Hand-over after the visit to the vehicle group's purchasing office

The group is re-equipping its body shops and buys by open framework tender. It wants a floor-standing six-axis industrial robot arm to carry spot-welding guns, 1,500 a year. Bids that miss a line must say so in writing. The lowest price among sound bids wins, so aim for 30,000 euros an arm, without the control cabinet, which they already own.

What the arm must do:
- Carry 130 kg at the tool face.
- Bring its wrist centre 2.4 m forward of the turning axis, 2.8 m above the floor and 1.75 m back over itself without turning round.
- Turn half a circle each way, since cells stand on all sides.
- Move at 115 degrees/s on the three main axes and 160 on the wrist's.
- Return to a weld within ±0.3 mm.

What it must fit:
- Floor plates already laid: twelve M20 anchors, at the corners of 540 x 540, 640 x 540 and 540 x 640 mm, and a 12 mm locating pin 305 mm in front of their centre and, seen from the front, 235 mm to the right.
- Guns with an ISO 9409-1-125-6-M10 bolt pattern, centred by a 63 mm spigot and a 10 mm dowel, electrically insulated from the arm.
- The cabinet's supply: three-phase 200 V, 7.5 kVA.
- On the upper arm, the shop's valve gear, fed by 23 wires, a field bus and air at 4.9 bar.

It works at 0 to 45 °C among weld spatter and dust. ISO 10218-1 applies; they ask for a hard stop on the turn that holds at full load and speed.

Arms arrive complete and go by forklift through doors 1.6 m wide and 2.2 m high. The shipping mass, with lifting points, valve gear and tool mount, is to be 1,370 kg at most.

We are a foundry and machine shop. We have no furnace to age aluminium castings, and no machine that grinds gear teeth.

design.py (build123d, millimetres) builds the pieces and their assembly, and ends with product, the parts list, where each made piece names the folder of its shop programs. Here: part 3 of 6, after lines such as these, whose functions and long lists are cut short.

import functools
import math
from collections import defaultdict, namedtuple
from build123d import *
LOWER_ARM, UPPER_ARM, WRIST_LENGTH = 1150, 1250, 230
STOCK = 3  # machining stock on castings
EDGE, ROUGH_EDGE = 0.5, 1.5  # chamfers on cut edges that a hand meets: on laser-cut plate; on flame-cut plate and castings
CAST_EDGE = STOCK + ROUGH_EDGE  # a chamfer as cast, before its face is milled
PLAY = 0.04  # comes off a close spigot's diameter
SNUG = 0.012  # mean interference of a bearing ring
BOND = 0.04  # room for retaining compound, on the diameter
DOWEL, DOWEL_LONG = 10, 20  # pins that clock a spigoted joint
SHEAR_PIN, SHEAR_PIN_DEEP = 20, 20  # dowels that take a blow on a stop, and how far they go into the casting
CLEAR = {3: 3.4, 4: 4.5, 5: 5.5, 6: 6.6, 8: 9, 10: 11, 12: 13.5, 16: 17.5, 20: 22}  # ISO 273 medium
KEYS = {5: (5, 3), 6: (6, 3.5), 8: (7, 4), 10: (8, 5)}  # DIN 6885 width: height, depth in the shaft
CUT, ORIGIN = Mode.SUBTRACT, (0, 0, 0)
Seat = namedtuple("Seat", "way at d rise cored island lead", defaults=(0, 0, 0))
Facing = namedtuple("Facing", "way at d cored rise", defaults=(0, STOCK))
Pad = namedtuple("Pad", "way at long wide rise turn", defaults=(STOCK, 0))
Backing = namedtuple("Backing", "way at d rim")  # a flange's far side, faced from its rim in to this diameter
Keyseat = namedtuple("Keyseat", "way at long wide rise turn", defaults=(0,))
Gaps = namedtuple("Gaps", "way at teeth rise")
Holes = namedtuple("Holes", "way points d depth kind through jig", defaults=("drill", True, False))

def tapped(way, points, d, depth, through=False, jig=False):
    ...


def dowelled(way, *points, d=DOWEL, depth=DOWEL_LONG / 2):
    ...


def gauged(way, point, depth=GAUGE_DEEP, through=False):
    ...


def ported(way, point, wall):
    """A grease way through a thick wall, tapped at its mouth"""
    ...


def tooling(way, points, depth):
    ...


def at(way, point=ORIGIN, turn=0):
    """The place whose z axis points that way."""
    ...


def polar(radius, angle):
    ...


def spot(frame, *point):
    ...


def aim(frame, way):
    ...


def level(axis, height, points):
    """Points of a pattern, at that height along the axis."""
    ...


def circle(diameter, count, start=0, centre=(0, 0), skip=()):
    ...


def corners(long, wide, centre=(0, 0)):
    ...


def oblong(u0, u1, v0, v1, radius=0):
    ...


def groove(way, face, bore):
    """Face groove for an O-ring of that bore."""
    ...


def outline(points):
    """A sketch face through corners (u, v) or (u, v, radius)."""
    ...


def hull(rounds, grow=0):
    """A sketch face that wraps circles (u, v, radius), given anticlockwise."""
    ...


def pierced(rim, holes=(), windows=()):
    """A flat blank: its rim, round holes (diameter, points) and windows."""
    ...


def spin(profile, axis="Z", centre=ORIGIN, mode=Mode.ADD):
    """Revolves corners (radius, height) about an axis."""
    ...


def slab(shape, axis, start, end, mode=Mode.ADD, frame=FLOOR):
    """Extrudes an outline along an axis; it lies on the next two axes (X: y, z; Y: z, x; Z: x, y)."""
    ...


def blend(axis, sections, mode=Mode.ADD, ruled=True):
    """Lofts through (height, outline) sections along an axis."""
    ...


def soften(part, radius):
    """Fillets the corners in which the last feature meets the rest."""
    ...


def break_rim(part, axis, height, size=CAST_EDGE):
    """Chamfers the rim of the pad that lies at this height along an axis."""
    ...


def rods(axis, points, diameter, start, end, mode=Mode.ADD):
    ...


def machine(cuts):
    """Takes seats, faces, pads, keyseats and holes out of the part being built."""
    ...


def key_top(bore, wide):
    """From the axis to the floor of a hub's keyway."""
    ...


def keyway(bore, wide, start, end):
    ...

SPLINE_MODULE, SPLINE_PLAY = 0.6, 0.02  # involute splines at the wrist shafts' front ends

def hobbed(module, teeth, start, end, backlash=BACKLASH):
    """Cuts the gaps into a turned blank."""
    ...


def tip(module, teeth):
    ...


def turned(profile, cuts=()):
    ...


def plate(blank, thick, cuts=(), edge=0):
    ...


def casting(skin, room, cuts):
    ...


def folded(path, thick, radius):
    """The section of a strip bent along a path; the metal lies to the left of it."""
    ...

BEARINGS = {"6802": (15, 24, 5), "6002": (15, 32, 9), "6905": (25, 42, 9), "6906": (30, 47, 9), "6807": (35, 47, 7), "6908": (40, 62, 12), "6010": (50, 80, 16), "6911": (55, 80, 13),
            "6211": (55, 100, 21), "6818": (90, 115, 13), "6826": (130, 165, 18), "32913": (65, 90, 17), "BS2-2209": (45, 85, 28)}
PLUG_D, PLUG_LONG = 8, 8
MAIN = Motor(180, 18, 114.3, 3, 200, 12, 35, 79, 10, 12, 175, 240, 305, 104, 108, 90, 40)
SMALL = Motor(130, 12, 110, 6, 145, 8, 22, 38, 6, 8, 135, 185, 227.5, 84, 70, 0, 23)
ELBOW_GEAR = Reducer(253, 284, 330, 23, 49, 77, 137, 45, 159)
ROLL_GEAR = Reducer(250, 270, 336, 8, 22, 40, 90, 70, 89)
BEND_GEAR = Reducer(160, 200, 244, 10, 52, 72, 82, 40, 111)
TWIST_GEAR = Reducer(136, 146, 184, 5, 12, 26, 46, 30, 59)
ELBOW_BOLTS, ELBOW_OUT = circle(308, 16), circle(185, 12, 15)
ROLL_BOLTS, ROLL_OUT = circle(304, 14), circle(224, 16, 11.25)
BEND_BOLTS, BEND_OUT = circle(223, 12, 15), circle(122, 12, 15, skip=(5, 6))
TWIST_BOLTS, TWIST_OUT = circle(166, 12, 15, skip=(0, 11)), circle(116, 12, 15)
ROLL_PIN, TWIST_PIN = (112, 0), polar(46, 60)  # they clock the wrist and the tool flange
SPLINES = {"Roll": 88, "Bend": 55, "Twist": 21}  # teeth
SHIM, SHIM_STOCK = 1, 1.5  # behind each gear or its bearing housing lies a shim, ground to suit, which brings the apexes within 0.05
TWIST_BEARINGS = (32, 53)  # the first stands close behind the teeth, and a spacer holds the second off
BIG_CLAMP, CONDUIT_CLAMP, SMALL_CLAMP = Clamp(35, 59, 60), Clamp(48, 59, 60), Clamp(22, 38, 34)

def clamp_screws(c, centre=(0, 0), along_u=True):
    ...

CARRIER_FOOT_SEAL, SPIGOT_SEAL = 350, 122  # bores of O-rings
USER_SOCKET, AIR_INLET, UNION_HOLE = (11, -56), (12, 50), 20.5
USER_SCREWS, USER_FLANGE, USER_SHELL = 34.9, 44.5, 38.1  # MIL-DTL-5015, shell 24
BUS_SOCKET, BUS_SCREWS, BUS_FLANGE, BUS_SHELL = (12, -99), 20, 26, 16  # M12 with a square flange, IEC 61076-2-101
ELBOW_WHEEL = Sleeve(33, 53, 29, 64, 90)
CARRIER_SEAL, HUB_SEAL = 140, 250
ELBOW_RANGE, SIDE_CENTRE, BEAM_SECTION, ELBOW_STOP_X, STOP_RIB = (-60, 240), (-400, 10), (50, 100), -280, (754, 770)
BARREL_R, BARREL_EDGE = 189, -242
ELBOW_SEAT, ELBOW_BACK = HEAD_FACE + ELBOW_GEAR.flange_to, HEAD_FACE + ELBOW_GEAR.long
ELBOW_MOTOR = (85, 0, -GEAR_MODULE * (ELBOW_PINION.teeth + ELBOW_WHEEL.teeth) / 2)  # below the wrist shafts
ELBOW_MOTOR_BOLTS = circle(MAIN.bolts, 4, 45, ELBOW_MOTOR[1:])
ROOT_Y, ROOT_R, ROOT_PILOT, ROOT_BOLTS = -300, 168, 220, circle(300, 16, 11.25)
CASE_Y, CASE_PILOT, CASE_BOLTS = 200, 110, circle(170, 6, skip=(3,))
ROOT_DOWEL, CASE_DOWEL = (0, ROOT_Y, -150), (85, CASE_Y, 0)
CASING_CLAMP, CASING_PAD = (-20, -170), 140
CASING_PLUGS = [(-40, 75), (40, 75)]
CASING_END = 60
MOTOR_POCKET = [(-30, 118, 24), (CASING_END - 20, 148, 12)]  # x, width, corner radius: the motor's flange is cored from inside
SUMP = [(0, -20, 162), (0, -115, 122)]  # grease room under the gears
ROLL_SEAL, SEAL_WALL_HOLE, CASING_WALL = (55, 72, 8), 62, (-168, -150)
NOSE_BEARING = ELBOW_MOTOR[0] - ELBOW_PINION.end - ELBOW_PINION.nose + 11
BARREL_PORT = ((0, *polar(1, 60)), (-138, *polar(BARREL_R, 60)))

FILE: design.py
ELBOW_CASING_CUTS = [
    tapped("+X", level("X", CASING_END, CASING_PLUGS), PLUG_D, 20, True, True),
    Seat("-X", (ELBOW_SEAT, 0, 0), 334, STOCK, 274),
    Seat("-X", (ELBOW_SEAT + 30, 0, 0), ELBOW_GEAR.spigot, 30, 274, lead=1),
    Seat("-X", (ELBOW_BACK + ELBOW_WHEEL.shoulder, 0, 0), 100, 23, 88, lead=1),
    Seat("-X", (NOSE_BEARING, *ELBOW_MOTOR[1:]), 47 + BOND, NOSE_BEARING - ELBOW_BACK - 6, 38, lead=1),
    tapped("-X", level("X", ELBOW_SEAT, ELBOW_BOLTS), 12, 30),
    Pad("+X", ELBOW_MOTOR, 196, 196, 30),
    Seat("+X", (ELBOW_MOTOR[0] - 8, *ELBOW_MOTOR[1:]), MAIN.pilot, 8, 96, lead=1), groove("+X", ELBOW_MOTOR, SPIGOT_SEAL),
    tapped("+X", level("X", ELBOW_MOTOR[0], ELBOW_MOTOR_BOLTS), 12, 25),
    Facing("-Y", (0, ROOT_Y, 0), 2 * ROOT_R + 4, 204),
    Seat("-Y", (0, ROOT_Y + 8, 0), ROOT_PILOT, 8, 204, lead=1), groove("-Y", (0, ROOT_Y, 0), HUB_SEAL),
    tapped("-Y", level("Y", ROOT_Y, ROOT_BOLTS), 12, 28, True), dowelled("-Y", ROOT_DOWEL),
    Facing("+Y", (0, CASE_Y, 0), 230, 96),
    Seat("+Y", (0, CASE_Y - 14, 0), CASE_PILOT, 14, 96, lead=1), groove("+Y", (0, CASE_Y, 0), SPIGOT_SEAL),
    tapped("+Y", level("Y", CASE_Y, CASE_BOLTS), 10, 24), dowelled("+Y", CASE_DOWEL),
    tapped("+Z", level("Z", CASING_PAD, clamp_screws(SMALL_CLAMP, CASING_CLAMP, False)), 6, 14, jig=True),
    Holes("-Y", [(0, CASING_WALL[0], 0)], ROLL_SEAL[1], 10, "bore", False),
    *ported(*BARREL_PORT, 46), gauged("+Y", (-228, BARREL_R, 0)),
]


@functools.cache
def elbow_casing_skin():
    with BuildPart() as skin:
        spin([(0, BARREL_EDGE), (BARREL_R, BARREL_EDGE, 5), (BARREL_R, -100, 50), (150, -30, 60), (126, CASING_END, 22), (0, CASING_END)], "X")
        spin([(0, ROOT_Y - STOCK), (ROOT_R, ROOT_Y - STOCK, -CAST_EDGE), (ROOT_R, ROOT_Y + 28, 4), (130, ROOT_Y + 28, 8), (82, -90, 100), (78, 90, 60), (104, 160, 20), (112, 168, 5),
              (112, CASE_Y + STOCK, -CAST_EDGE), (0, CASE_Y + STOCK)], "Y")
        blend("X", [(x, hull(SUMP, grow)) for x, grow in ((BARREL_EDGE + 6, -6), (BARREL_EDGE + 12, 0), (-85, -2), (-60, -10), (20, -58))])
        x, y, z = ELBOW_MOTOR
        blend("X", [(along, oblong(-half, half, z - half, z + half, r)) for along, half, r in ((-70, 70, 50), (35, 92, 18), (x - ROUGH_EDGE, 92, 18), (x + STOCK, 92 - CAST_EDGE, 18 - CAST_EDGE))])
        blend("Z", [(z, oblong(CASING_CLAMP[0] - 28 - d, CASING_CLAMP[0] + 28 + d, CASING_CLAMP[1] - 18 - d, CASING_CLAMP[1] + 18 + d, 8)) for z, d in ((70, 5), (CASING_PAD, 0))])
        soften(skin, 14)
        break_rim(skin, Axis.Z, CASING_PAD, ROUGH_EDGE)
    return skin.part


def bulkhead_pocket():
    """The wall behind the reducer keeps its whole thickness only round its two bearings"""
    with BuildPart() as pocket:
        spin(oblong(70, 140, -108, -76, 8), "X")
        slab(oblong(-44, 44, -BARREL_R, 0), "X", ELBOW_BACK, 0, CUT)
    return pocket.part


@functools.cache
def elbow_casing_room():
    with BuildPart() as room:
        spin([(0, BARREL_EDGE + 20), (110, BARREL_EDGE + 20, 4), (108, -85), (99, -60), (62, 0), (0, 0)], "X", (0, *SUMP[1][:2]))
        spin([(0, BARREL_EDGE), (184, BARREL_EDGE), (184, -180), (160, -140), (160, -92), (0, -92)], "X", mode=CUT)
        add(bulkhead_pocket())
        spin([(0, BARREL_EDGE - 20), (172, BARREL_EDGE - 20), (172, ELBOW_SEAT - STOCK, 3), (139, ELBOW_SEAT - STOCK), (139, ELBOW_SEAT + 28), (145, ELBOW_SEAT + 28),
              (145, ELBOW_BACK + 6, 3), (46, ELBOW_BACK + 6), (46, -92), (150, -92, 12), (132, -35, 40), (112, CASING_END - 20, 14), (0, CASING_END - 20)], "X")
        spin([(0, ROOT_Y - 20), (106, ROOT_Y - 20), (106, ROOT_Y + 45, 30), (72, -120, 20), (42, -100, 10), (42, 110), (50, 150), (50, CASE_Y + 20), (0, CASE_Y + 20)], "Y")
        spin(oblong(SEAL_WALL_HOLE / 2, 90, *CASING_WALL), "Y", mode=CUT)
        rods("Y", [(0, 0)], ROLL_SEAL[1] - 4, CASING_WALL[0] - 1, CASING_WALL[0] + 10)
        blend("X", [(x, [(*p, r) for p in corners(across, across, ELBOW_MOTOR[1:])]) for x, across, r in MOTOR_POCKET])
        rods("X", [ELBOW_MOTOR[1:]], 100, -76, ELBOW_MOTOR[0] + 20)
        rods("X", [ELBOW_MOTOR[1:]], 41, ELBOW_BACK, -76)
    return room.part


def make_elbow_casing():
    return casting(elbow_casing_skin(), elbow_casing_room(), ELBOW_CASING_CUTS)


# ---------------------------------------------------------------- upper arm
ROLL_FACE = -910  # the roll reducer's carrier meets the wrist here
NOSE_Y, NOSE_SEAL = ROLL_FACE + ROLL_GEAR.flange_to, 278
ROOT_FLANGE, ROOT_BACKING = 26, 274
VALVE_PAD, VALVE_CENTRE, VALVE_PATTERN = 134, (-20, -473), (60, 130)  # the root screws' washers pass over both pads
VALVE_SCREWS = corners(*VALVE_PATTERN, VALVE_CENTRE)
SIDE_PAD, SIDE_SIZE, SIDE_PATTERN, SIDE_PINS = -134, (114, 120), (82, 86), [(0, 22), (0, -22)]
SIDE_BACK, BULKHEAD = -104, (12, 90)  # behind the pad a bulkhead (thickness, hole) leads the stop's blow into the whole tube
SIDE_SCREWS = corners(*SIDE_PATTERN, SIDE_CENTRE)
HOSE_PAD, HOSE_Y, BLOCK_LONG = 120, -590, 90  # the tool hoses end here
BLOCK_SCREWS, BLOCK_PORTS = [(HOSE_Y + s * 18, 0) for s in (1, -1)], [(HOSE_PAD + x, HOSE_Y, 15) for x in (50, 75, 25)]
FIXTURE_STUDS = circle(310, 2, 67.5) + circle(310, 2, 112.5)  # holes through both flanges hold the casting on its fixture, one pair at a time
NOSE_WALL, NOSE_PORTS = (-800, -790), [("+X", (ROOT_R, -832, 0)), ("-X", (-ROOT_R, -832, 0))]
UPPER_ARM_CUTS = [
    tooling("+Y", level("Y", ROOT_Y - 8, FIXTURE_STUDS), 18), tooling("-Y", level("Y", NOSE_Y + 8, FIXTURE_STUDS), 72),
    Seat("+Y", (0, ROOT_Y, 0), 2 * ROOT_R + 4, 6, island=ROOT_PILOT - PLAY),
    Holes("+Y", level("Y", ROOT_Y, ROOT_BOLTS), CLEAR[12], ROOT_FLANGE), Holes("+Y", [ROOT_DOWEL], DOWEL, ROOT_FLANGE, "ream"),
    Backing("+Y", (0, ROOT_Y - ROOT_FLANGE, 0), ROOT_BACKING, 2 * ROOT_R),
    Facing("-Y", (0, NOSE_Y, 0), 2 * ROOT_R + 4, 260),
    Seat("-Y", (0, NOSE_Y + 30, 0), ROLL_GEAR.spigot, 30, 260, lead=1), groove("-Y", (0, NOSE_Y, 0), NOSE_SEAL),
    tapped("-Y", level("Y", NOSE_Y, ROLL_BOLTS), 10, 25),
    Pad("+Z", (*VALVE_CENTRE, VALVE_PAD), 110, 180), tapped("+Z", level("Z", VALVE_PAD, VALVE_SCREWS), 8, 22),
    Pad("-X", (SIDE_PAD, *SIDE_CENTRE), 128, 134), tapped("-X", level("X", SIDE_PAD, SIDE_SCREWS), 16, 34),
    dowelled("-X", *[(SIDE_PAD, SIDE_CENTRE[0] + y, SIDE_CENTRE[1] + z) for y, z in SIDE_PINS], d=SHEAR_PIN, depth=SHEAR_PIN_DEEP),
    tapped("+X", level("X", HOSE_PAD, BLOCK_SCREWS), 6, 13, jig=True),
    Seat("-Y", (0, NOSE_WALL[0] + 10, 0), ROLL_SEAL[1], 10, SEAL_WALL_HOLE - 2, lead=1),
    *[cut for port in NOSE_PORTS for cut in ported(*port, 26)], gauged("-Z", (0, -840, -ROOT_R)),
]


@functools.cache
def upper_arm_skin():
    with BuildPart() as skin:
        front = ROOT_Y - ROOT_FLANGE - STOCK
        spin([(0, ROOT_Y + 6), (ROOT_PILOT / 2 + STOCK, ROOT_Y + 6), (ROOT_PILOT / 2 + STOCK, ROOT_Y + STOCK), (ROOT_R, ROOT_Y + STOCK, -CAST_EDGE), (ROOT_R, front, -CAST_EDGE),
              (128, front, 7), (108, -600, 900), (108, -740, 70), (ROOT_R, -815, 25), (ROOT_R, NOSE_Y - STOCK, -CAST_EDGE), (0, NOSE_Y - STOCK)], "Y")
        blend("Z", [(60, oblong(-70, 30, -558, -388, 14)), (VALVE_PAD + STOCK, oblong(-65, 25, -553, -393, 10))])
        soften(skin, 14)
        blend("X", [(x, [(*p, 12 + grow) for p in corners(SIDE_SIZE[0] + grow, SIDE_SIZE[1] + grow, SIDE_CENTRE)]) for x, grow in ((SIDE_PAD - STOCK, 0), (-70, 4))])
        soften(skin, 4)
        slab(oblong(HOSE_Y - 28, HOSE_Y + 28, -18, 18, 6), "X", 90, HOSE_PAD)
        soften(skin, 8)
        break_rim(skin, Axis.X, HOSE_PAD, ROUGH_EDGE)
        for y in (ROOT_Y, NOSE_Y):
            rods("Y", FIXTURE_STUDS, 16, y - 8, y + 8, CUT)
    return skin.part


@functools.cache
def upper_arm_room():
    with BuildPart() as room:
        spin([(0, ROOT_Y + 20), (98, ROOT_Y + 20), (98, ROOT_Y - 30), (117, ROOT_Y - 44, 12), (99, -600, 900), (99, -743, 70), (143, -798, 10), (143, NOSE_Y + 28),
              (132, NOSE_Y + 28), (132, NOSE_Y - 20), (0, NOSE_Y - 20)], "Y")
        hole, (front, back) = SEAL_WALL_HOLE / 2, NOSE_WALL
        spin([(hole, front), (150, front), (150, back), (52, back), (46, back + 6), (hole, back + 6)], "Y", mode=CUT)
        rods("Z", VALVE_SCREWS, 24, 102, VALVE_PAD, CUT)  # bosses keep the tapped holes blind
        rods("X", SIDE_SCREWS, 32, SIDE_PAD, -88, CUT)
        slab([(*p, 12) for p in corners(*SIDE_PATTERN, SIDE_CENTRE)], "X", SIDE_PAD, SIDE_BACK, CUT)
        spin(oblong(BULKHEAD[1] / 2, 150, SIDE_CENTRE[0] - BULKHEAD[0] / 2, SIDE_CENTRE[0] + BULKHEAD[0] / 2, 4), "Y", mode=CUT)
    return room.part


def make_upper_arm():
    return casting(upper_arm_skin(), upper_arm_room(), UPPER_ARM_CUTS)


# ---------------------------------------------------------------- cable beam and cable arm across the front of the elbow
# An overrun at full speed with 130 kg brings 1.3 kJ. Past its buffer the box section yields, under 75 to 95 kN, and takes that within 3 degrees; the beam is then
# renewed. Its foot stays on: two dowels take the shear, and four M16 hold 22 kN m where the beam gives at 14.
BEAM_FOOT, BEAM_WALL, BEAM_LONG = 20, 5, 193
BEAM_NUT = (19, 36)  # across flats, length: it takes a user's hose bracket
BEAM_NUT_CUTS = [tapped("-Z", [ORIGIN], 12, BEAM_NUT[1], True)]
BEAM_FOOT_CUTS = [Holes("+Z", level("Z", BEAM_FOOT, corners(*SIDE_PATTERN)), CLEAR[16], BEAM_FOOT, jig=True), Holes("+Z", level("Z", BEAM_FOOT, SIDE_PINS), SHEAR_PIN, BEAM_FOOT, "ream", jig=True)]
BEAM_UNDER, BEAM_TOP = (SIDE_CENTRE[1] + side * BEAM_SECTION[1] / 2 for side in (-1, 1))
STOP_BLOCK, STOP_HIGH, STOP_TILT = 50, 35, 25
STOP_FACE = Pos(0, 0, STOP_HIGH) * Rot(STOP_TILT, 0, 0)
STOP_BLOCK_CUTS = [tapped(aim(STOP_FACE, "+Z"), [spot(STOP_FACE, *ORIGIN)], 8, 16, jig=True)]
HOSE_ROD_AT, HOSE_ROD_SIZE, LUG_THICK = (-228, -478, 108), (22, 150), 6  # a user's hoses are tied to this rod

HOSE_ROD = [(0, 0), (HOSE_ROD_SIZE[0] / 2, 0, -0.5), (HOSE_ROD_SIZE[0] / 2, HOSE_ROD_SIZE[1], -3), (0, HOSE_ROD_SIZE[1])]
HOSE_ROD_CUTS = [tapped("-Z", [ORIGIN], 8, 22, jig=True)]
CABLE_ARM_THICK, CABLE_ARM_Z = 6, (-30, 50)
CABLE_ARM_PATH = [(-250, SIDE_CENTRE[0] + BEAM_SECTION[0] / 2 + CABLE_ARM_THICK), (-528, SIDE_CENTRE[0] + BEAM_SECTION[0] / 2 + CABLE_ARM_THICK), (-528, -195)]
ELBOW_CLAMP = (-215, 10)
CABLE_ARM_CUTS = [tapped("+X", level("X", CABLE_ARM_PATH[-1][0], clamp_screws(BIG_CLAMP, ELBOW_CLAMP)), 6, CABLE_ARM_THICK, True, True)]
CABLE_ARM_BEND = 8


def beam_foot_blank():
    return outline([(*p, 8) for p in corners(*SIDE_SIZE)])


def make_beam_foot():
    return plate(beam_foot_blank(), BEAM_FOOT, BEAM_FOOT_CUTS)


def make_cable_beam():
    a, b = (size / 2 for size in BEAM_SECTION)
    return plate(pierced(oblong(-a, a, -b, b, 2 * BEAM_WALL), windows=[oblong(BEAM_WALL - a, a - BEAM_WALL, BEAM_WALL - b, b - BEAM_WALL, BEAM_WALL)]), BEAM_LONG)


def make_beam_nut():
    return plate(circle(BEAM_NUT[0] / math.cos(math.pi / 6), 6, 30), BEAM_NUT[1], BEAM_NUT_CUTS)


def make_stop_block():
    with BuildPart() as block:
        half, slope = STOP_BLOCK / 2, STOP_BLOCK / 2 * math.tan(math.radians(STOP_TILT))
        slab([(-half, 0), (half, 0), (half, STOP_HIGH + slope), (-half, STOP_HIGH - slope)], "X", -half, half)
        machine(STOP_BLOCK_CUTS)
    return block.part


def rod_lug_blank():
    (_, y, z), foot = HOSE_ROD_AT, SIDE_CENTRE[0]
    return pierced([(foot - 15, BEAM_TOP), (foot + 5, BEAM_TOP), (foot + 5, BEAM_TOP + 10), (y + 2, z + 15, 8), (y - 14, z + 15, 8), (y - 14, z - 10, 8), (foot - 22, BEAM_TOP + 2)], [(CLEAR[8], [(y, z)])])


def make_rod_lug():
    return plate(rod_lug_blank(), LUG_THICK)


def make_hose_rod():
    return turned(HOSE_ROD, HOSE_ROD_CUTS)


def make_cable_arm():
    with BuildPart() as arm:
        slab(folded(CABLE_ARM_PATH, CABLE_ARM_THICK, CABLE_ARM_BEND), "Z", *CABLE_ARM_Z)
        machine(CABLE_ARM_CUTS)
    return arm.part


# ---------------------------------------------------------------- valve shelf and its units
STAND_SECTION, STAND_WALL, STAND_LONG, SHELF_THICK = (90, 90), 4, 156, 10
SHELF = VALVE_PAD + STAND_SECTION[0]
SHELF_TOP, SHELF_FRONT = SHELF + SHELF_THICK, -552
STAND_CUTS = [Holes("+X", level("X", STAND_SECTION[0] / 2, corners(*VALVE_PATTERN, (0, STAND_LONG / 2))), CLEAR[8], STAND_SECTION[0], jig=True)]
UNIT_SCREWS = {"Junction box": [(-120, -368), (45, -368)], "Field bus box": [(-130, -485), (-85, -485)], "Valve manifold": [(45, -470), (95, -470)]}
JUNCTION_INLET, BUS_INLET = (-112, -332, 110), (-65, -332, 125)  # on the box's back
REGULATOR_PORT, AIR_OUTLET = (86, -475, 84), (-172, -405)
APRON_SCREWS, APRON_THICK = [(-138, SHELF_THICK / 2), (-108, SHELF_THICK / 2)], 3
SHELF_CUTS = [tapped("-Y", [(x, SHELF_FRONT, z) for x, z in APRON_SCREWS], 4, 10, jig=True)]


def make_valve_stand():
    a, b = (size / 2 for size in STAND_SECTION)
    return plate(pierced(oblong(-a, a, -b, b, 2 * STAND_WALL), windows=[oblong(STAND_WALL - a, a - STAND_WALL, STAND_WALL - b, b - STAND_WALL, STAND_WALL)]), STAND_LONG, STAND_CUTS)


def valve_shelf_blank():
    return pierced([(-148, SHELF_FRONT, 3), (208, SHELF_FRONT, 10), (208, -430, 10), (80, -335, 10), (-148, -335, 10), (-192, -385, 10), (-192, -425, 10), (-148, -445, 10)],
                   [(CLEAR[8], VALVE_SCREWS + [p for points in UNIT_SCREWS.values() for p in points]), (UNION_HOLE, [AIR_OUTLET])])


def make_valve_shelf():
    return plate(valve_shelf_blank(), SHELF_THICK, SHELF_CUTS, EDGE)


def tie_plate_blank():
    return pierced([(-148, SHELF_THICK, 3), (-148, -85, 8), (-98, -105, 8), (-98, SHELF_THICK, 3)], [(CLEAR[4], APRON_SCREWS), (7, [(x, z) for x, _ in APRON_SCREWS for z in (-25, -50, -75)])])


def make_tie_plate():
    return plate(tie_plate_blank(), APRON_THICK)


def unit_cuts(name):
    return [tapped("-Z", level("Z", 0, UNIT_SCREWS[name]), 8, 12)]


def make_junction_box():
    with BuildPart() as box:
        slab(oblong(0, 162, -141, 62, 10), "Y", -390, -340)
        slab(oblong(88, 158, -137, 58, 8), "Y", -396, -390)
        for x, r in ((-99, 28), (-22, 16)):
            spin([(0, -396), (r + 4, -396), (r + 4, -402), (r, -402), (r, -422, -2), (r - 6, -422), (r - 6, -408), (0, -408)], "Y", (x, 0, 122))
        for inlet, shell in ((JUNCTION_INLET, USER_SHELL), (BUS_INLET, BUS_SHELL)):
            rods("Y", [inlet[::-2]], shell, -340, inlet[1])
        machine(unit_cuts("Junction box"))
    return box.part


def make_field_bus_box():
    with BuildPart() as box:
        slab(oblong(0, 72, -145, -62, 6), "Y", -532, -440)
        slab(oblong(52, 60, -132, -72, 3), "Y", -532, -526, CUT)
        machine(unit_cuts("Field bus box"))
    return box.part


VALVE_PORTS = [(-35, -470, 84), (3, -470, 84), (41, -470, 84)]


def make_valve_manifold():
    with BuildPart() as manifold:
        slab(oblong(-56, 110, -494, -425, 3), "Z", 0, 30)
        for x, y, top in VALVE_PORTS:
            slab(oblong(26, top, x - 17, x + 17, 4), "Y", -524, -428)
            rods("Y", [(42, x)], 14, -530, -524)
        slab(oblong(26, 84, 62, 110, 5), "Y", -510, -440)  # regulator and gauge
        spin([(0, -510), (21, -510), (21, -532, 2), (17, -532), (17, -529), (0, -529)], "Y", (84, 0, 58))
        machine(unit_cuts("Valve manifold"))
    return manifold.part


def make_coupling_block():
    with BuildPart() as block:
        slab(pierced(oblong(HOSE_Y - 25, HOSE_Y + 25, -15, 15, 2), [(CLEAR[6], BLOCK_SCREWS)]), "X", HOSE_PAD, HOSE_PAD + BLOCK_LONG)
        for x, y, _ in BLOCK_PORTS:
            spin([(4, -15), (7, -15), (7, -24), (10, -24, -1), (10, -42, -1), (4, -42)], "Z", (x, y, 0))
    return block.part


# ---------------------------------------------------------------- belt drives behind the elbow: u is up, v to the right
BELT_PITCH, BELT_WIDE, BELT_THICK, PULLEY_TEETH, PULLEY_WIDE, PULLEY_LIP = 8, 20, 2.2, 45, 22, 2
PITCH_LINE, GAP_DEEP, GAP_ROOT, GAP_FLANK, GAP_TIP = 0.686, 3.6, 2.63, 7, 1  # groove H8M of ISO 13050
Belt = namedtuple("Belt", "long angle front teeth")
BELTS = {"Roll": Belt(576, 180, 222, 36), "Bend": Belt(592, 60, 250, 40), "Twist": Belt(544, -60, 278, 28)}


def rim(teeth):
    return BELT_PITCH * teeth / (2 * math.pi) - PITCH_LINE


def centres(belt):
    free = belt.long - BELT_PITCH * (PULLEY_TEETH + belt.teeth) / 2
    return (free + math.sqrt(free ** 2 - 8 * (rim(PULLEY_TEETH) - rim(belt.teeth)) ** 2)) / 4


MOTOR_AT = {name: polar(centres(belt), belt.angle) for name, belt in BELTS.items()}
LOBE_AT, CASE_LOBE, CASE_DRAFT = 124, 100, 3
CASE_ROUNDS = [(*polar(LOBE_AT, BELTS[name].angle), CASE_LOBE) for name in ("Twist", "Bend", "Roll")]
CASE_FLOOR, CASE_RIM, COVER_THICK, SLIDE_THICK = 214, 303, 12, 10
WRIST_MOTORS = CASE_RIM + COVER_THICK + SLIDE_THICK
# A screw through a lug on the cover pulls each motor's plate outward, until its belt has its tension.
TENSION_AT, TENSION_LUG, LUG_SCREWS, SLIDE_EDGE = 215, (16, 44, 12), [(0, 14), (0, -14)], 75
TENSIONERS = [Rot(0, 0, belt.angle) * Pos(TENSION_AT, 0) for belt in BELTS.values()]
SIDE_COVER_SCREWS, LOBE_SCREWS = circle(307, 3), [spot(place, *p, 0)[:2] for place in TENSIONERS for p in LUG_SCREWS]
COVER_SCREWS = SIDE_COVER_SCREWS + LOBE_SCREWS
COVER_DOWEL, COVER_PINS = 8, [spot(Rot(0, 0, side), 153.5, along, 0)[:2] for side, along in ((0, 60), (240, -60))]  # they keep the cover's bearing on the shafts' axis
# Through a window in each slanted side the belts are led onto the motor pulleys, and their tension is measured.
CASE_SIDE, WINDOW_Y, WINDOW, WINDOW_SCREWS, WINDOW_THICK = (CASE_Y + 11, CASE_RIM + STOCK), 252, (60, 160), corners(44, 180), 2
WINDOWS = [at("+Y") * Rot(0, 0, angle) * Pos(LOBE_AT / 2 + CASE_LOBE, 0, CASE_SIDE[1]) * Rot(0, 90 + math.degrees(math.atan2(CASE_DRAFT, CASE_SIDE[1] - CASE_SIDE[0])), 0)
           * Pos(CASE_SIDE[1] - WINDOW_Y, 0) for angle in (120, -120)]
ROLL_BEARING, RETAINER_SCREWS, RETAINER_THICK = CASE_FLOOR - BEARINGS["6911"][2], circle(136, 3, 30), 3
SLIDE_SCREWS = corners(70, 156)
# The roll and the bend belt run beyond their motors' shafts. A bell under the motor's plate carries a bearing on the pulley's hub, 21 from the belt's middle;
# the bell is screwed tight last, once that bearing has centred it.
BELLS = {name: BELTS[name].front + PULLEY_WIDE + PULLEY_LIP + 2 - WRIST_MOTORS for name in ("Roll", "Bend")}  # from the motor's face to the bell's mouth
BELL_BEARING, BELL_FLANGE, BELL_FLATS, BELL_SCREWS = BEARINGS["6908"], (132, 8), 111, circle(121, 6, skip=(0, 3))
CASE_DRAINS = [(-150, 45), (-150, -45), (70, 130), (70, -130)]  # they hold the casting on its fixture too
CASE_CLAMP, CASE_PAD = (0, 255), 167
BELT_CASE_CUTS = [
    tooling("+Y", level("Y", CASE_FLOOR - 1, CASE_DRAINS), 10),
    Pad("+Y", (0, CASE_RIM, -31), 400, 430),
    Seat("+Y", (0, CASE_FLOOR, 0), 190, STOCK, 62),
    Seat("+Y", (0, ROLL_BEARING, 0), 80, CASE_FLOOR - ROLL_BEARING, 62, lead=1), tapped("+Y", level("Y", CASE_FLOOR, RETAINER_SCREWS), 4, 9.5),
    Holes("+Y", level("Y", CASE_FLOOR, CASE_BOLTS), CLEAR[10], CASE_FLOOR - CASE_Y + STOCK),
    Holes("+Y", [(CASE_DOWEL[0], CASE_FLOOR, 0)], DOWEL, CASE_FLOOR - CASE_Y + STOCK, "ream"),
    tapped("+Y", level("Y", CASE_RIM, COVER_SCREWS), 6, 15), dowelled("+Y", *level("Y", CASE_RIM, COVER_PINS), d=COVER_DOWEL),
    Seat("-Y", (0, CASE_Y, 0), 224, 12, island=CASE_PILOT - PLAY), Seat("-Y", (0, ROLL_BEARING + 1, 0), ROLL_SEAL[1], 14, 62, lead=1),
    *[tapped(aim(place, "+Z"), [spot(place, *p, 0) for p in WINDOW_SCREWS], 5, 10, jig=True) for place in WINDOWS],
    tapped("+Z", level("Z", CASE_PAD, clamp_screws(SMALL_CLAMP, CASE_CLAMP, False)), 6, 14, jig=True),
]


def slide_place(name):
    return Pos(*MOTOR_AT[name]) * Rot(0, 0, BELTS[name].angle)


@functools.cache
def belt_case_skin():
    with BuildPart() as skin:
        blend("Y", [(CASE_Y + 3, hull(CASE_ROUNDS, -10)), (CASE_SIDE[0], hull(CASE_ROUNDS, -CASE_DRAFT)), (CASE_SIDE[1], hull(CASE_ROUNDS))])
        spin([(0, CASE_Y - 12), (58, CASE_Y - 12), (59, CASE_Y - STOCK), (102, CASE_Y - STOCK), (103, CASE_Y + 5), (0, CASE_Y + 5)], "Y")
        slab(oblong(-28, 28, CASE_CLAMP[1] - 18, CASE_RIM + STOCK), "Z", 150, CASE_PAD)
    return skin.part


@functools.cache
def belt_case_room():
    with BuildPart() as room:
        blend("Y", [(CASE_FLOOR - 1, hull(CASE_ROUNDS, -24)), (CASE_FLOOR + 3, hull(CASE_ROUNDS, -18.5)), (CASE_RIM + STOCK, hull(CASE_ROUNDS, -17))])
        rods("Y", [(0, 0)], 188, CASE_FLOOR - 4, CASE_FLOOR + 2, CUT)
        rods("Y", [(0, 0)], ROLL_SEAL[1] - 2 * STOCK, CASE_Y - 13, CASE_FLOOR + 5)
        for place in WINDOWS:
            slab([(*p, 12) for p in corners(*WINDOW)], "Z", -22, 2, frame=place)
    return room.part


def make_belt_case():
    return casting(belt_case_skin(), belt_case_room(), BELT_CASE_CUTS)


BELT_COVER_CUTS = [tapped("+Z", [spot(slide_place(n), u, v, COVER_THICK) for n in BELTS for u, v in SLIDE_SCREWS], 8, COVER_THICK, True, True),
                   Holes("+Z", level("Z", COVER_THICK, COVER_SCREWS), CLEAR[6], COVER_THICK, jig=True), Seat("-Z", (0, 0, 10), 27, 10), Seat("-Z", (0, 0, 9), 32 - SNUG, 9, 27, lead=0.5),
                   Holes("-Z", level("Z", 0, COVER_PINS), COVER_DOWEL, COVER_THICK, "ream")]
SLIDE_CUTS = [Seat("+Z", (0, 0, -0.5), SMALL.pilot, SLIDE_THICK + 0.5, 106, lead=0.5), tapped("+Z", level("Z", SLIDE_THICK, circle(SMALL.bolts, 4, 45)), 8, SLIDE_THICK, True),
              tapped("+X", [(SLIDE_EDGE, 0, SLIDE_THICK / 2)], 5, 13.5, jig=True), tapped("-Z", level("Z", 0, BELL_SCREWS), 5, SLIDE_THICK, True, True)]
BELL_HEADS = -SLIDE_THICK - BELL_FLANGE[1]
BELL_CUTS = [*[Pad("+Z", (side * (BELL_FLATS / 2 + 10), 0, BELL_HEADS - 0.5), 20, 100, BELL_FLANGE[1] + 0.5) for side in (1, -1)],
             Holes("-Z", level("Z", BELL_HEADS, BELL_SCREWS), CLEAR[5], BELL_FLANGE[1], jig=True)]
TENSION_LUG_CUTS = [Holes("+Z", level("Z", TENSION_LUG[2], LUG_SCREWS), CLEAR[6], TENSION_LUG[2], jig=True),
                    Holes("+X", [(TENSION_LUG[0] / 2, 0, SLIDE_THICK / 2)], CLEAR[5], TENSION_LUG[0], jig=True)]


def belt_cover_blank():
    return pierced(hull(CASE_ROUNDS), windows=[slide_place(name) * outline(oblong(-64, 63, -68, 68, 30)) for name in BELTS])


def make_belt_cover():
    return plate(belt_cover_blank(), COVER_THICK, BELT_COVER_CUTS, EDGE)


def slotted_plate_blank():
    return pierced(oblong(-66, SLIDE_EDGE, -91, 91, -16), [(107, [(0, 0)])], [oblong(u - 8.5, u + 12.5, v - 4.5, v + 4.5, 4.5) for u, v in SLIDE_SCREWS])


def make_slotted_plate():
    return plate(slotted_plate_blank(), SLIDE_THICK, SLIDE_CUTS)


def bell_profile(name):
    bore, spigot, flange = BELL_BEARING[1] / 2, SMALL.pilot / 2 - 0.2, BELL_FLANGE[0] / 2
    return [(bore, BELLS[name], -0.5), (bore + 8, BELLS[name], -1), (bore + 8, BELL_HEADS, -2), (flange, BELL_HEADS), (flange, -SLIDE_THICK), (spigot, -SLIDE_THICK),
            (spigot, 3 - SLIDE_THICK, -0.5), (bore, 3 - SLIDE_THICK, -0.5)]


def make_roll_bell():
    return turned(bell_profile("Roll"), BELL_CUTS)


def make_bend_bell():
    return turned(bell_profile("Bend"), BELL_CUTS)


def make_tension_lug():
    return plate(corners(*TENSION_LUG[:2]), TENSION_LUG[2], TENSION_LUG_CUTS)


def window_cover_blank():
    return pierced([(*p, 8) for p in corners(WINDOW[0] + 14, WINDOW[1] + 36)], [(CLEAR[5], WINDOW_SCREWS)])


def make_window_cover():
    return plate(window_cover_blank(), WINDOW_THICK)


def bearing_retainer_blank():
    return pierced(Face(Wire.make_circle(75)), [(75, [(0, 0)]), (CLEAR[4], RETAINER_SCREWS)])


def make_bearing_retainer():
    return plate(bearing_retainer_blank(), RETAINER_THICK)


# Nested shafts, ground all along. The tubes are bought honed to 47 F8 and 24 F8, for their bearings to slide in; only their splines are hardened, which no bearing reaches,
# and their seal tracks are hard chromed. Keyseats stay soft; the roll shaft's key stands higher, and ends short of the bearing inside.
# z = 0 lies at the pulley's back, "front" on the arm's y.
Shaft = namedtuple("Shaft", "stock bore size front tail lift")
SHAFTS = {"Roll": Shaft(56, 47 + BOND, 55, -848, 0, 1), "Bend": Shaft(36, 24 + BOND, 35, -1188, 0, 0), "Twist": Shaft(16, 0, 15, -1308, 12, 0)}
SLIP, SPLINE_LONG, SPLINE_NECK, SHAFT_LEAD = 0.02, 32, 7, 0.5
KEY_WIDE, KEY_LONG, PULLEY_KEY = 5, 18, 25  # the tubes take the inner shaft's key, to spare their walls
SET_SCREW, SET_SCREW_GAPS, END_PLAY = (4, 8), (0, 11), 0.3
PULLEY_WEB, PULLEY_MOUTH = 47, 10
# Sealed bearings are bonded onto each inner shaft, so that it whirls only at twice its top speed or more. The first is bonded into
# its tube too, and holds the shaft endwise; the others' outer rings float. A lip seal in each tube's nose keeps the wrist's grease out.
STEADIES = {"Bend": ("6807", (237, -270, -760)), "Twist": ("6802", (267, -210, -680, -1120))}
NOSE_SEALS = {"Roll": (35, 47, 7), "Bend": (15, 24, 7)}


def shaft_rear(name):
    return BELTS[name].front + PULLEY_WIDE


def shaft_long(name):
    return shaft_rear(name) - SHAFTS[name].front


def keyseat(diameter, z, long=KEY_LONG):
    return Keyseat("+X", (diameter / 2 - KEYS[KEY_WIDE][1], 0, z), long, KEY_WIDE, KEYS[KEY_WIDE][1] + 0.5, 90)


def keyed(name):
    """The diameter from which the depths of a shaft's keyseat and its pulley's keyway count."""
    return SHAFTS[name].size + 2 * SHAFTS[name].lift


def shaft_cuts(name):
    long = KEY_LONG if name == "Roll" else PULLEY_KEY
    return [keyseat(keyed(name), long / 2 - PULLEY_KEY - 1.5, long)]


def shaft_bore(name):
    return SHAFTS[name].bore, -shaft_long(name), SHAFTS[name].tail


def shaft_seats(name):
    """The ground lengths: diameter, from, to."""
    s, start, bearing = SHAFTS[name], SPLINE_LONG + SPLINE_NECK - shaft_long(name), CASE_FLOOR - shaft_rear(name)
    return [(s.size + SNUG, start, bearing), (s.size - SLIP, bearing, 0)] if name == "Roll" else [(s.size - SLIP, start, s.tail)]


def shaft_hard(name):
    """The hardened length, from and to: a tube's spline, or the solid shaft's spline and seal track."""
    return -shaft_long(name), shaft_neck(name)[1] if SHAFTS[name].bore else SHAFTS["Bend"].front + 12 - shaft_rear(name)


def shaft_neck(name):
    start = SPLINE_LONG - shaft_long(name)
    return SPLINE_MODULE * (SPLINES[name] - 2.5) - 0.1, start, start + SPLINE_NECK


def shaft_ends(name, front, rear):
    """Both ends' outlines, up to these diameters: spline, neck and a ramp that leads the seals on; and the tail's chamfer."""
    s, nose, crest, (neck, start, end) = SHAFTS[name], -shaft_long(name), tip(SPLINE_MODULE, SPLINES[name]), shaft_neck(name)
    return ([(crest - 1.5, nose), (crest, nose + 1.5), (crest, start - 4), (neck / 2, start), (neck / 2, end), (front / 2, end + 2 * (front - neck))],
            [(rear / 2, s.tail - SHAFT_LEAD - (rear - s.size) / 2), (s.size / 2 - SHAFT_LEAD, s.tail)])


def long_shaft(name):
    with BuildPart() as shaft:
        s, seats = SHAFTS[name], shaft_seats(name)
        (nose, tail), lead = shaft_ends(name, seats[0][0], seats[-1][0]), -SHAFT_LEAD * bool(s.bore)
        spin([(s.bore / 2, nose[0][1], lead), *nose, *[(d / 2, z) for d, *span in seats for z in span][1:-1], *tail, (s.bore / 2, s.tail, lead)])
        hobbed(SPLINE_MODULE, SPLINES[name], -shaft_long(name), shaft_neck(name)[1], SPLINE_PLAY)
        machine(shaft_cuts(name))
    return shaft.part


def make_roll_shaft():
    return long_shaft("Roll")


def make_bend_shaft():
    return long_shaft("Bend")


def make_twist_shaft():
    return long_shaft("Twist")


def gap_side(teeth):
    """Half a pulley's gap on +x: the centres of its root and tip radii, and its points from the root's end to the rim."""
    r, along, across = rim(teeth), Vector(polar(1, GAP_FLANK)), Vector(polar(1, GAP_FLANK + 90))
    centre = Vector(r - GAP_DEEP + GAP_ROOT, 0)
    beside = centre + across * (GAP_ROOT + GAP_TIP)
    eye = beside + along * (math.sqrt(beside.dot(along) ** 2 + (r - GAP_TIP) ** 2 - beside.length ** 2) - beside.dot(along))
    return centre, eye, [centre + across * GAP_ROOT, eye - across * GAP_TIP, eye + (eye.normalized() - across).normalized() * GAP_TIP, eye.normalized() * r]


def cogged(teeth):
    """A pulley's section."""
    r, half, edges = rim(teeth), gap_side(teeth)[2], []
    for k in range(teeth):
        place = lambda p, side=1, step=0: spot(Rot(0, 0, 360 * (k + step) / teeth), p.X, side * p.Y, 0)
        rising, falling = [place(p) for p in half], [place(p, -1) for p in half[::-1]]
        edges += [Edge.make_three_point_arc(*falling[:3]), Edge.make_line(*falling[2:]), Edge.make_three_point_arc(falling[3], place(Vector(r - GAP_DEEP, 0)), rising[0]),
                  Edge.make_line(*rising[:2]), Edge.make_three_point_arc(*rising[1:]), Edge.make_three_point_arc(rising[3], place(Vector(r, 0), 1, 0.5), place(half[3], -1, 1))]
    return Face(Wire(edges))


def shaft_pulley_profile(name):
    bore, back, r = SHAFTS[name].size / 2, -PULLEY_WIDE - PULLEY_LIP, rim(PULLEY_TEETH)
    end, hub = (CASE_FLOOR - shaft_rear(name), bore + 2.5) if name == "Roll" else (back - 4, bore + 1.5)  # the hub stands on its bearing's inner ring; the keyway slits it
    nose = CASE_RIM - shaft_rear(name) - END_PLAY
    rear = [(11, 0), (11, nose), (bore, nose, -0.5)] if name == "Twist" else [(bore, 0, -0.5)]
    return [(bore, end, -0.5), (hub, end), (hub, back), (r + 4, back), (r + 4, -PULLEY_WIDE), (r, -PULLEY_WIDE), (r, 0), *rear]


def pulley_seat(name):
    return BELL_BEARING[0] + SNUG, BELLS[name], BELLS[name] + BELL_BEARING[2]


def motor_pulley_profile(name):
    end, r = BELTS[name].front - WRIST_MOTORS, rim(BELTS[name].teeth)
    lip, hole = end + PULLEY_WIDE, CLEAR[SMALL.end_screw] / 2
    recess = [(hole, -PULLEY_WEB), (12, -PULLEY_WEB), (12, end)] if end < -PULLEY_WEB else [(hole, end)]
    hub = [(22, -PULLEY_MOUTH, -1)]
    if name in BELLS:
        seat, start, stop = pulley_seat(name)
        hub = [(22, start), (seat / 2, start), (seat / 2, stop), (19.5, stop + 1), (19.5, -PULLEY_MOUTH, -1)]
    return [recess[-1], (r, end, -1), (r, lip), (r + 4, lip), (r + 4, lip + PULLEY_LIP), (22, lip + PULLEY_LIP), *hub,
            (SMALL.shaft / 2, -PULLEY_MOUTH, -0.5), (SMALL.shaft / 2, -SMALL.shaft_long), (hole, -SMALL.shaft_long), *recess[:-1]]


def set_screw_places(name):
    """Two set screws, reached through tooth gaps, clamp each shaft pulley: one on its key, one on its shaft."""
    size = SHAFTS[name].size
    return [Rot(0, 0, 360 * gap / PULLEY_TEETH) * at("+X", (foot + SET_SCREW[1], 0, -PULLEY_WIDE / 2)) for gap, foot in zip(SET_SCREW_GAPS, (key_top(keyed(name), KEY_WIDE) - 0.3, (size - SLIP) / 2))]


def shaft_pulley_cuts(name):
    cuts, mouth = [Gaps("+Z", (0, 0, -PULLEY_WIDE), PULLEY_TEETH, PULLEY_WIDE)], SHAFTS[name].size / 2 + 12
    for gap in SET_SCREW_GAPS:
        ray = lambda r: (*polar(r, 360 * gap / PULLEY_TEETH), -PULLEY_WIDE / 2)
        way = (*ray(1)[:2], 0)
        cuts += [Holes(way, [ray(rim(PULLEY_TEETH))], CLEAR[SET_SCREW[0]], rim(PULLEY_TEETH) - mouth, through=False, jig=True), tapped(way, [ray(mouth)], SET_SCREW[0], 13, True, True)]
    return cuts


def motor_pulley_cuts(name):
    return [Gaps("-Z", (0, 0, shaft_rear(name) - WRIST_MOTORS), BELTS[name].teeth, PULLEY_WIDE)]


def pulley(profile, gaps, *holes, key):
    with BuildPart() as wheel:
        r = rim(gaps.teeth)
        spin([(r + 0.5, p[1], *[c - 0.5 for c in p[2:]]) if p[0] == r else p for p in profile])
        slab(Face(Wire.make_circle(r + 2), [cogged(gaps.teeth).outer_wire()]), "Z", 0, gaps.rise, CUT, at(gaps.way, gaps.at))
        machine(holes)
        keyway(*key)
    return wheel.part


def shaft_pulley(name):
    profile = shaft_pulley_profile(name)
    return pulley(profile, *shaft_pulley_cuts(name), key=(keyed(name), KEY_WIDE, profile[0][1], profile[-1][1]))


def motor_pulley(name):
    return pulley(motor_pulley_profile(name), *motor_pulley_cuts(name), key=(SMALL.shaft, SMALL.key, 3 - SMALL.shaft_long, -PULLEY_MOUTH))


def make_roll_shaft_pulley():
    return shaft_pulley("Roll")


def make_bend_shaft_pulley():
    return shaft_pulley("Bend")


def make_twist_shaft_pulley():
    return shaft_pulley("Twist")


def make_roll_motor_pulley():
    return motor_pulley("Roll")


def make_bend_motor_pulley():
    return motor_pulley("Bend")


def make_twist_motor_pulley():
    return motor_pulley("Twist")


def make_belt(name):
    """The belt's back, without its teeth"""
    wheels = [(0, 0, rim(PULLEY_TEETH)), (*MOTOR_AT[name], rim(BELTS[name].teeth))]
    return plate(pierced(hull(wheels, BELT_THICK), windows=[hull(wheels)]), BELT_WIDE)


# ---------------------------------------------------------------- wrist body: the origin is the wrist centre, axis 5 is x
BODY_SEAT, BODY_FLANGE, BODY_R, BODY_BACKING = UPPER_ARM + ROLL_FACE, 24, 135, 202
BODY_FRONT, BEND_FACE, TRUNNION_FACE = -52, -68, 62
BODY_BORE, BEND_BEARINGS, SLEEVE_BORE = 80, (52, 68), 56
BODY_SEAL = 190  # front cap, bearing sleeves and cheek cover go on with liquid gasket
CAP_SCREWS, SLEEVE_SCREWS = corners(76, 62), circle(72, 6, 30)
BODY_HALF, STOP_SCREW = 52, (6, 16)
BEARING_STOPS = [(way, (0, BEND_BEARINGS[0] - STOP_SCREW[0] / 2, side * BODY_HALF)) for way, side in (("+Z", 1), ("-Z", -1))]  # two screws stand before the outer rings
BODY_PORT, BODY_GAUGE = ("+Z", (-8, 22, BODY_HALF)), (-60, 0, -133)
DOWEL_SLOT = (16, DOWEL, DOWEL_LONG / 2 + 1)  # length, width, depth: it lies radially, so that the dowel clocks the wrist and the pilot alone centres it
WRIST_BODY_CUTS = [
    tooling("+Y", level("Y", BODY_SEAT + 5, circle(228, 2, 45)), BODY_FLANGE + 5 + STOCK),
    Seat("+Y", (0, BODY_SEAT, 0), ROLL_GEAR.carrier, 5, 140, lead=1), groove("+Y", (0, BODY_SEAT, 0), BODY_SEAL),
    Holes("+Y", level("Y", BODY_SEAT, ROLL_OUT), CLEAR[10], BODY_FLANGE),
    Keyseat("+Y", level("Y", BODY_SEAT - DOWEL_SLOT[2], [ROLL_PIN])[0], *DOWEL_SLOT),
    Backing("+Y", (0, BODY_SEAT - BODY_FLANGE, 0), BODY_BACKING, 2 * BODY_R),
    Pad("-Y", (3, BODY_FRONT, 0), 120, 104, 5),
    Seat("-Y", (0, BODY_FRONT + 3, 0), BODY_BORE, 3, BODY_BORE - 8, lead=1),  # the bearings slide along this bore to their seat
    Holes("-Y", [(0, BODY_FRONT, 0)], BODY_BORE, BEND_BEARINGS[1] + 16 - BODY_FRONT, "bore", False),
    *[tapped(way, [point], STOP_SCREW[0], 15, True, True) for way, point in BEARING_STOPS], tapped(BODY_PORT[0], BODY_PORT[1:], PLUG_D, 17, True, True),
    gauged("-Z", (0, BODY_SEAT - BODY_FLANGE / 2, -BODY_R)), gauged("-Z", BODY_GAUGE),
    tapped("-Y", level("Y", BODY_FRONT, CAP_SCREWS), 5, 11),
    Seat("-X", (BEND_FACE, 0, 0), BEND_GEAR.carrier, 4, lead=1), groove("-X", (BEND_FACE, 0, 0), CARRIER_SEAL),
    Seat("-X", (-22, 0, 0), 84, -22 - BEND_FACE),
    tapped("-X", level("X", BEND_FACE, BEND_OUT), 12, 27),
    Facing("+X", (TRUNNION_FACE, 0, 0), 116),
    Seat("+X", (16, 0, 0), SLEEVE_BORE, TRUNNION_FACE - 16, lead=1),
    tapped("+X", level("X", TRUNNION_FACE, SLEEVE_SCREWS), 5, 10),
]


@functools.cache
def wrist_body_skin():
    with BuildPart() as skin:
        front = BODY_SEAT - BODY_FLANGE - STOCK
        spin([(0, 30), (51, 30), (51, 178, 60), (94, 268, 60), (96, front - 5.5, 4), (BODY_BACKING / 2 + 0.5, front), (BODY_R, front, -CAST_EDGE),
              (BODY_R, BODY_SEAT + 5, -ROUGH_EDGE), (0, BODY_SEAT + 5)], "Y")
        slab(oblong(-BODY_HALF, BODY_HALF, -BODY_HALF, BODY_HALF, 24), "Y", BODY_FRONT - STOCK, 62)
        soften(skin, 8)
        spin([(0, BEND_FACE - 4), (87, BEND_FACE - 4), (90, -61, 3), (123, -61, 3), (126, BEND_FACE - 4), (132, BEND_FACE - 4, 3), (132, -50, 6), (0, -50)], "X")
        slab([(-54, -76, 30), (76, -76, 50), (76, 76, 50), (-54, 76, 30)], "X", -56, -31)
        spin([(0, 20), (50, 20), (52, 50), (52, TRUNNION_FACE + STOCK), (0, TRUNNION_FACE + STOCK)], "X")
        soften(skin, 8)
        blend("Y", [(60, oblong(-44, 44, -66, -10, 12)), (180, oblong(-40, 40, -70, -10, 16)), (270, oblong(-40, 40, -78, -10, 24))])
        rods("Z", [BODY_GAUGE[:2]], 16, BODY_GAUGE[2], BODY_GAUGE[2] + 18)
    return skin.part


@functools.cache
def wrist_body_room():
    with BuildPart() as room:
        spin([(0, BODY_FRONT - 30), (38, BODY_FRONT - 30), (38, 84), (35, 84), (35, 100), (39, 106), (39, 180, 60), (81, 271, 40), (81, BODY_SEAT + 25), (0, BODY_SEAT + 25)], "Y")
        spin([(0, BEND_FACE - 20), (39, BEND_FACE - 20), (39, -25), (25, -25), (25, TRUNNION_FACE + 20), (0, TRUNNION_FACE + 20)], "X")
    return room.part


def make_wrist_body():
    return casting(wrist_body_skin(), wrist_body_room(), WRIST_BODY_CUTS)


CAP_FLANGE, CAP_HALF, CAP_R = 7, 47, 59
CAP_NOSE_R, CAP_NOSE = 25, BODY_FRONT + TWIST_BEARINGS[0]  # the nose reaches in between the mitre gears
CAP_SEAT, CAP_PILOT = (BEARINGS["6905"][1] + BOND, CAP_NOSE, 10), (BODY_BORE - PLAY, -8, SHIM)  # diameter, from, to; the bearings come on their pinion, and are bonded in
FRONT_CAP = [(CAP_SEAT[0] / 2, CAP_NOSE, -0.5), (CAP_NOSE_R, CAP_NOSE, -1), (CAP_NOSE_R, CAP_PILOT[1]), (CAP_PILOT[0] / 2, CAP_PILOT[1], -1), (CAP_PILOT[0] / 2, SHIM), (CAP_R, SHIM),
             (CAP_R, CAP_FLANGE, -1), (27, CAP_FLANGE), (27, 18, -2), (0, 18), (0, 13), (18, 13), (18, 10), (CAP_SEAT[0] / 2, 10)]
TWIST_SPACER_WIDE = TWIST_BEARINGS[1] - TWIST_BEARINGS[0] - BEARINGS["6905"][2]
TWIST_SPACER = oblong(12.6, 15, 0, TWIST_SPACER_WIDE, -0.3)  # between the inner rings
FRONT_CAP_CUTS = [*[Pad("+Z", (*polar(CAP_HALF + 10, a), -0.5), 20, 110, CAP_FLANGE + 0.5, a) for a in (0, 90, 180, 270)], Holes("+Z", level("Z", CAP_FLANGE, CAP_SCREWS), CLEAR[5], CAP_FLANGE, jig=True)]


def make_front_cap():
    return turned(FRONT_CAP, FRONT_CAP_CUTS)


def make_twist_spacer():
    return turned(TWIST_SPACER)


def cap_shim_blank():
    return pierced((Face(Wire.make_circle(CAP_R)) & outline(corners(2 * CAP_HALF, 2 * CAP_HALF))).face(), [(BODY_BORE + 0.3, [(0, 0)]), (CLEAR[5], CAP_SCREWS)])


def make_cap_shim():
    return plate(cap_shim_blank(), SHIM)


# ---------------------------------------------------------------- wrist fork, with its flange down
SPUR_MODULE, SPUR_TEETH, SPUR_X = 2, (70, 50), (86, 102)
DROP = -SPUR_MODULE * sum(SPUR_TEETH) / 2
FORK_R, FORK_LEFT, FORK_INSIDE, CHEEK_X, CHEEK_FLOOR = 167, -135, -85, (64, 98), 82
CHEEK_ROUNDS = [(0, 0, 98), (0, DROP, 74)]
BRIDGE_Z, BRIDGE_HALF = (-205, -150), 105
BEND_SEAT = BEND_FACE - BEND_GEAR.flange_from
TWIST_FACE, TWIST_RECESS = -212, TWIST_GEAR.flange + 2
TWIST_SEAT, TWIST_TOP = TWIST_FACE + TWIST_GEAR.flange_to, TWIST_FACE + TWIST_GEAR.long
DISC_SCREWS, DISC_SEAL = circle(296, 8, 22.5), 262
CHEEK_SCREWS = [(s * y, z) for y, z in ((44, 75), (87, 0), (70, -85), (56, -152)) for s in (1, -1)]
FORK_BEARING, FORK_LUGS = 68, [(114, -160), (-114, -160)]
BREATHER, HUMP_PORT = (88, 0, 100), ("+Y", (-4, 42, -134))
DUST_THICK, DUST_SCREWS = 2, [polar(115, side * a) for a in (47, 127, 137, 147) for side in (1, -1)]

WRIST_FORK_CUTS = [
    tooling("+X", level("X", -86, FORK_LUGS), 36),
    Facing("-X", (FORK_LEFT, 0, 0), 2 * FORK_R + 4, 190),
    Seat("-X", (BEND_SEAT, 0, 0), 248, BEND_SEAT - FORK_LEFT, 190),
    Seat("-X", (FORK_INSIDE + 1, 0, 0), BEND_GEAR.spigot, FORK_INSIDE + 1 - BEND_SEAT, 190, lead=1),
    groove("-X", (FORK_LEFT, 0, 0), DISC_SEAL),
    tapped("-X", level("X", BEND_SEAT, BEND_BOLTS), 10, 22), tapped("-X", level("X", FORK_LEFT, DISC_SCREWS), 6, 15),
    Pad("+X", (CHEEK_X[1], 0, -55), 230, 330),
    Seat("+X", (CHEEK_FLOOR, 0, 0), 152, CHEEK_X[1] - CHEEK_FLOOR, 98), Seat("+X", (CHEEK_FLOOR, 0, DROP), 112, CHEEK_X[1] - CHEEK_FLOOR),
    Seat("+X", (FORK_BEARING, 0, 0), 115 + BOND, CHEEK_FLOOR - FORK_BEARING, 98, lead=1),
    Seat("+X", (TRUNNION_FACE, 0, DROP), 92, CHEEK_FLOOR - TRUNNION_FACE),
    Seat("+X", (14, 0, DROP), SLEEVE_BORE, TRUNNION_FACE - 14, 44, lead=1),
    tapped("+X", level("X", TRUNNION_FACE, [(u, DROP + v) for u, v in SLEEVE_SCREWS]), 5, 10), tapped("+X", level("X", CHEEK_X[1], CHEEK_SCREWS), 6, 14),
    Seat("-Z", (0, 0, TWIST_SEAT), TWIST_RECESS, TWIST_SEAT - BRIDGE_Z[0]),
    Seat("-Z", (0, 0, TWIST_TOP + 1), TWIST_GEAR.spigot, TWIST_TOP + 1 - TWIST_SEAT, lead=1),
    Seat("-Z", (0, 0, DROP - 12), 58, DROP - 13 - TWIST_TOP, 46),
    tapped("-Z", level("Z", TWIST_SEAT, TWIST_BOLTS), 8, 18), tapped("-Z", level("Z", BRIDGE_Z[0], DUST_SCREWS), 6, 12),
    tapped(HUMP_PORT[0], HUMP_PORT[1:], PLUG_D, 18, True, True), gauged("+Y", (-110, FORK_R, 0)), gauged("+Y", (0, BRIDGE_HALF, -181.5)),
    tapped("+Z", [BREATHER], PLUG_D, 29, True, True),
]
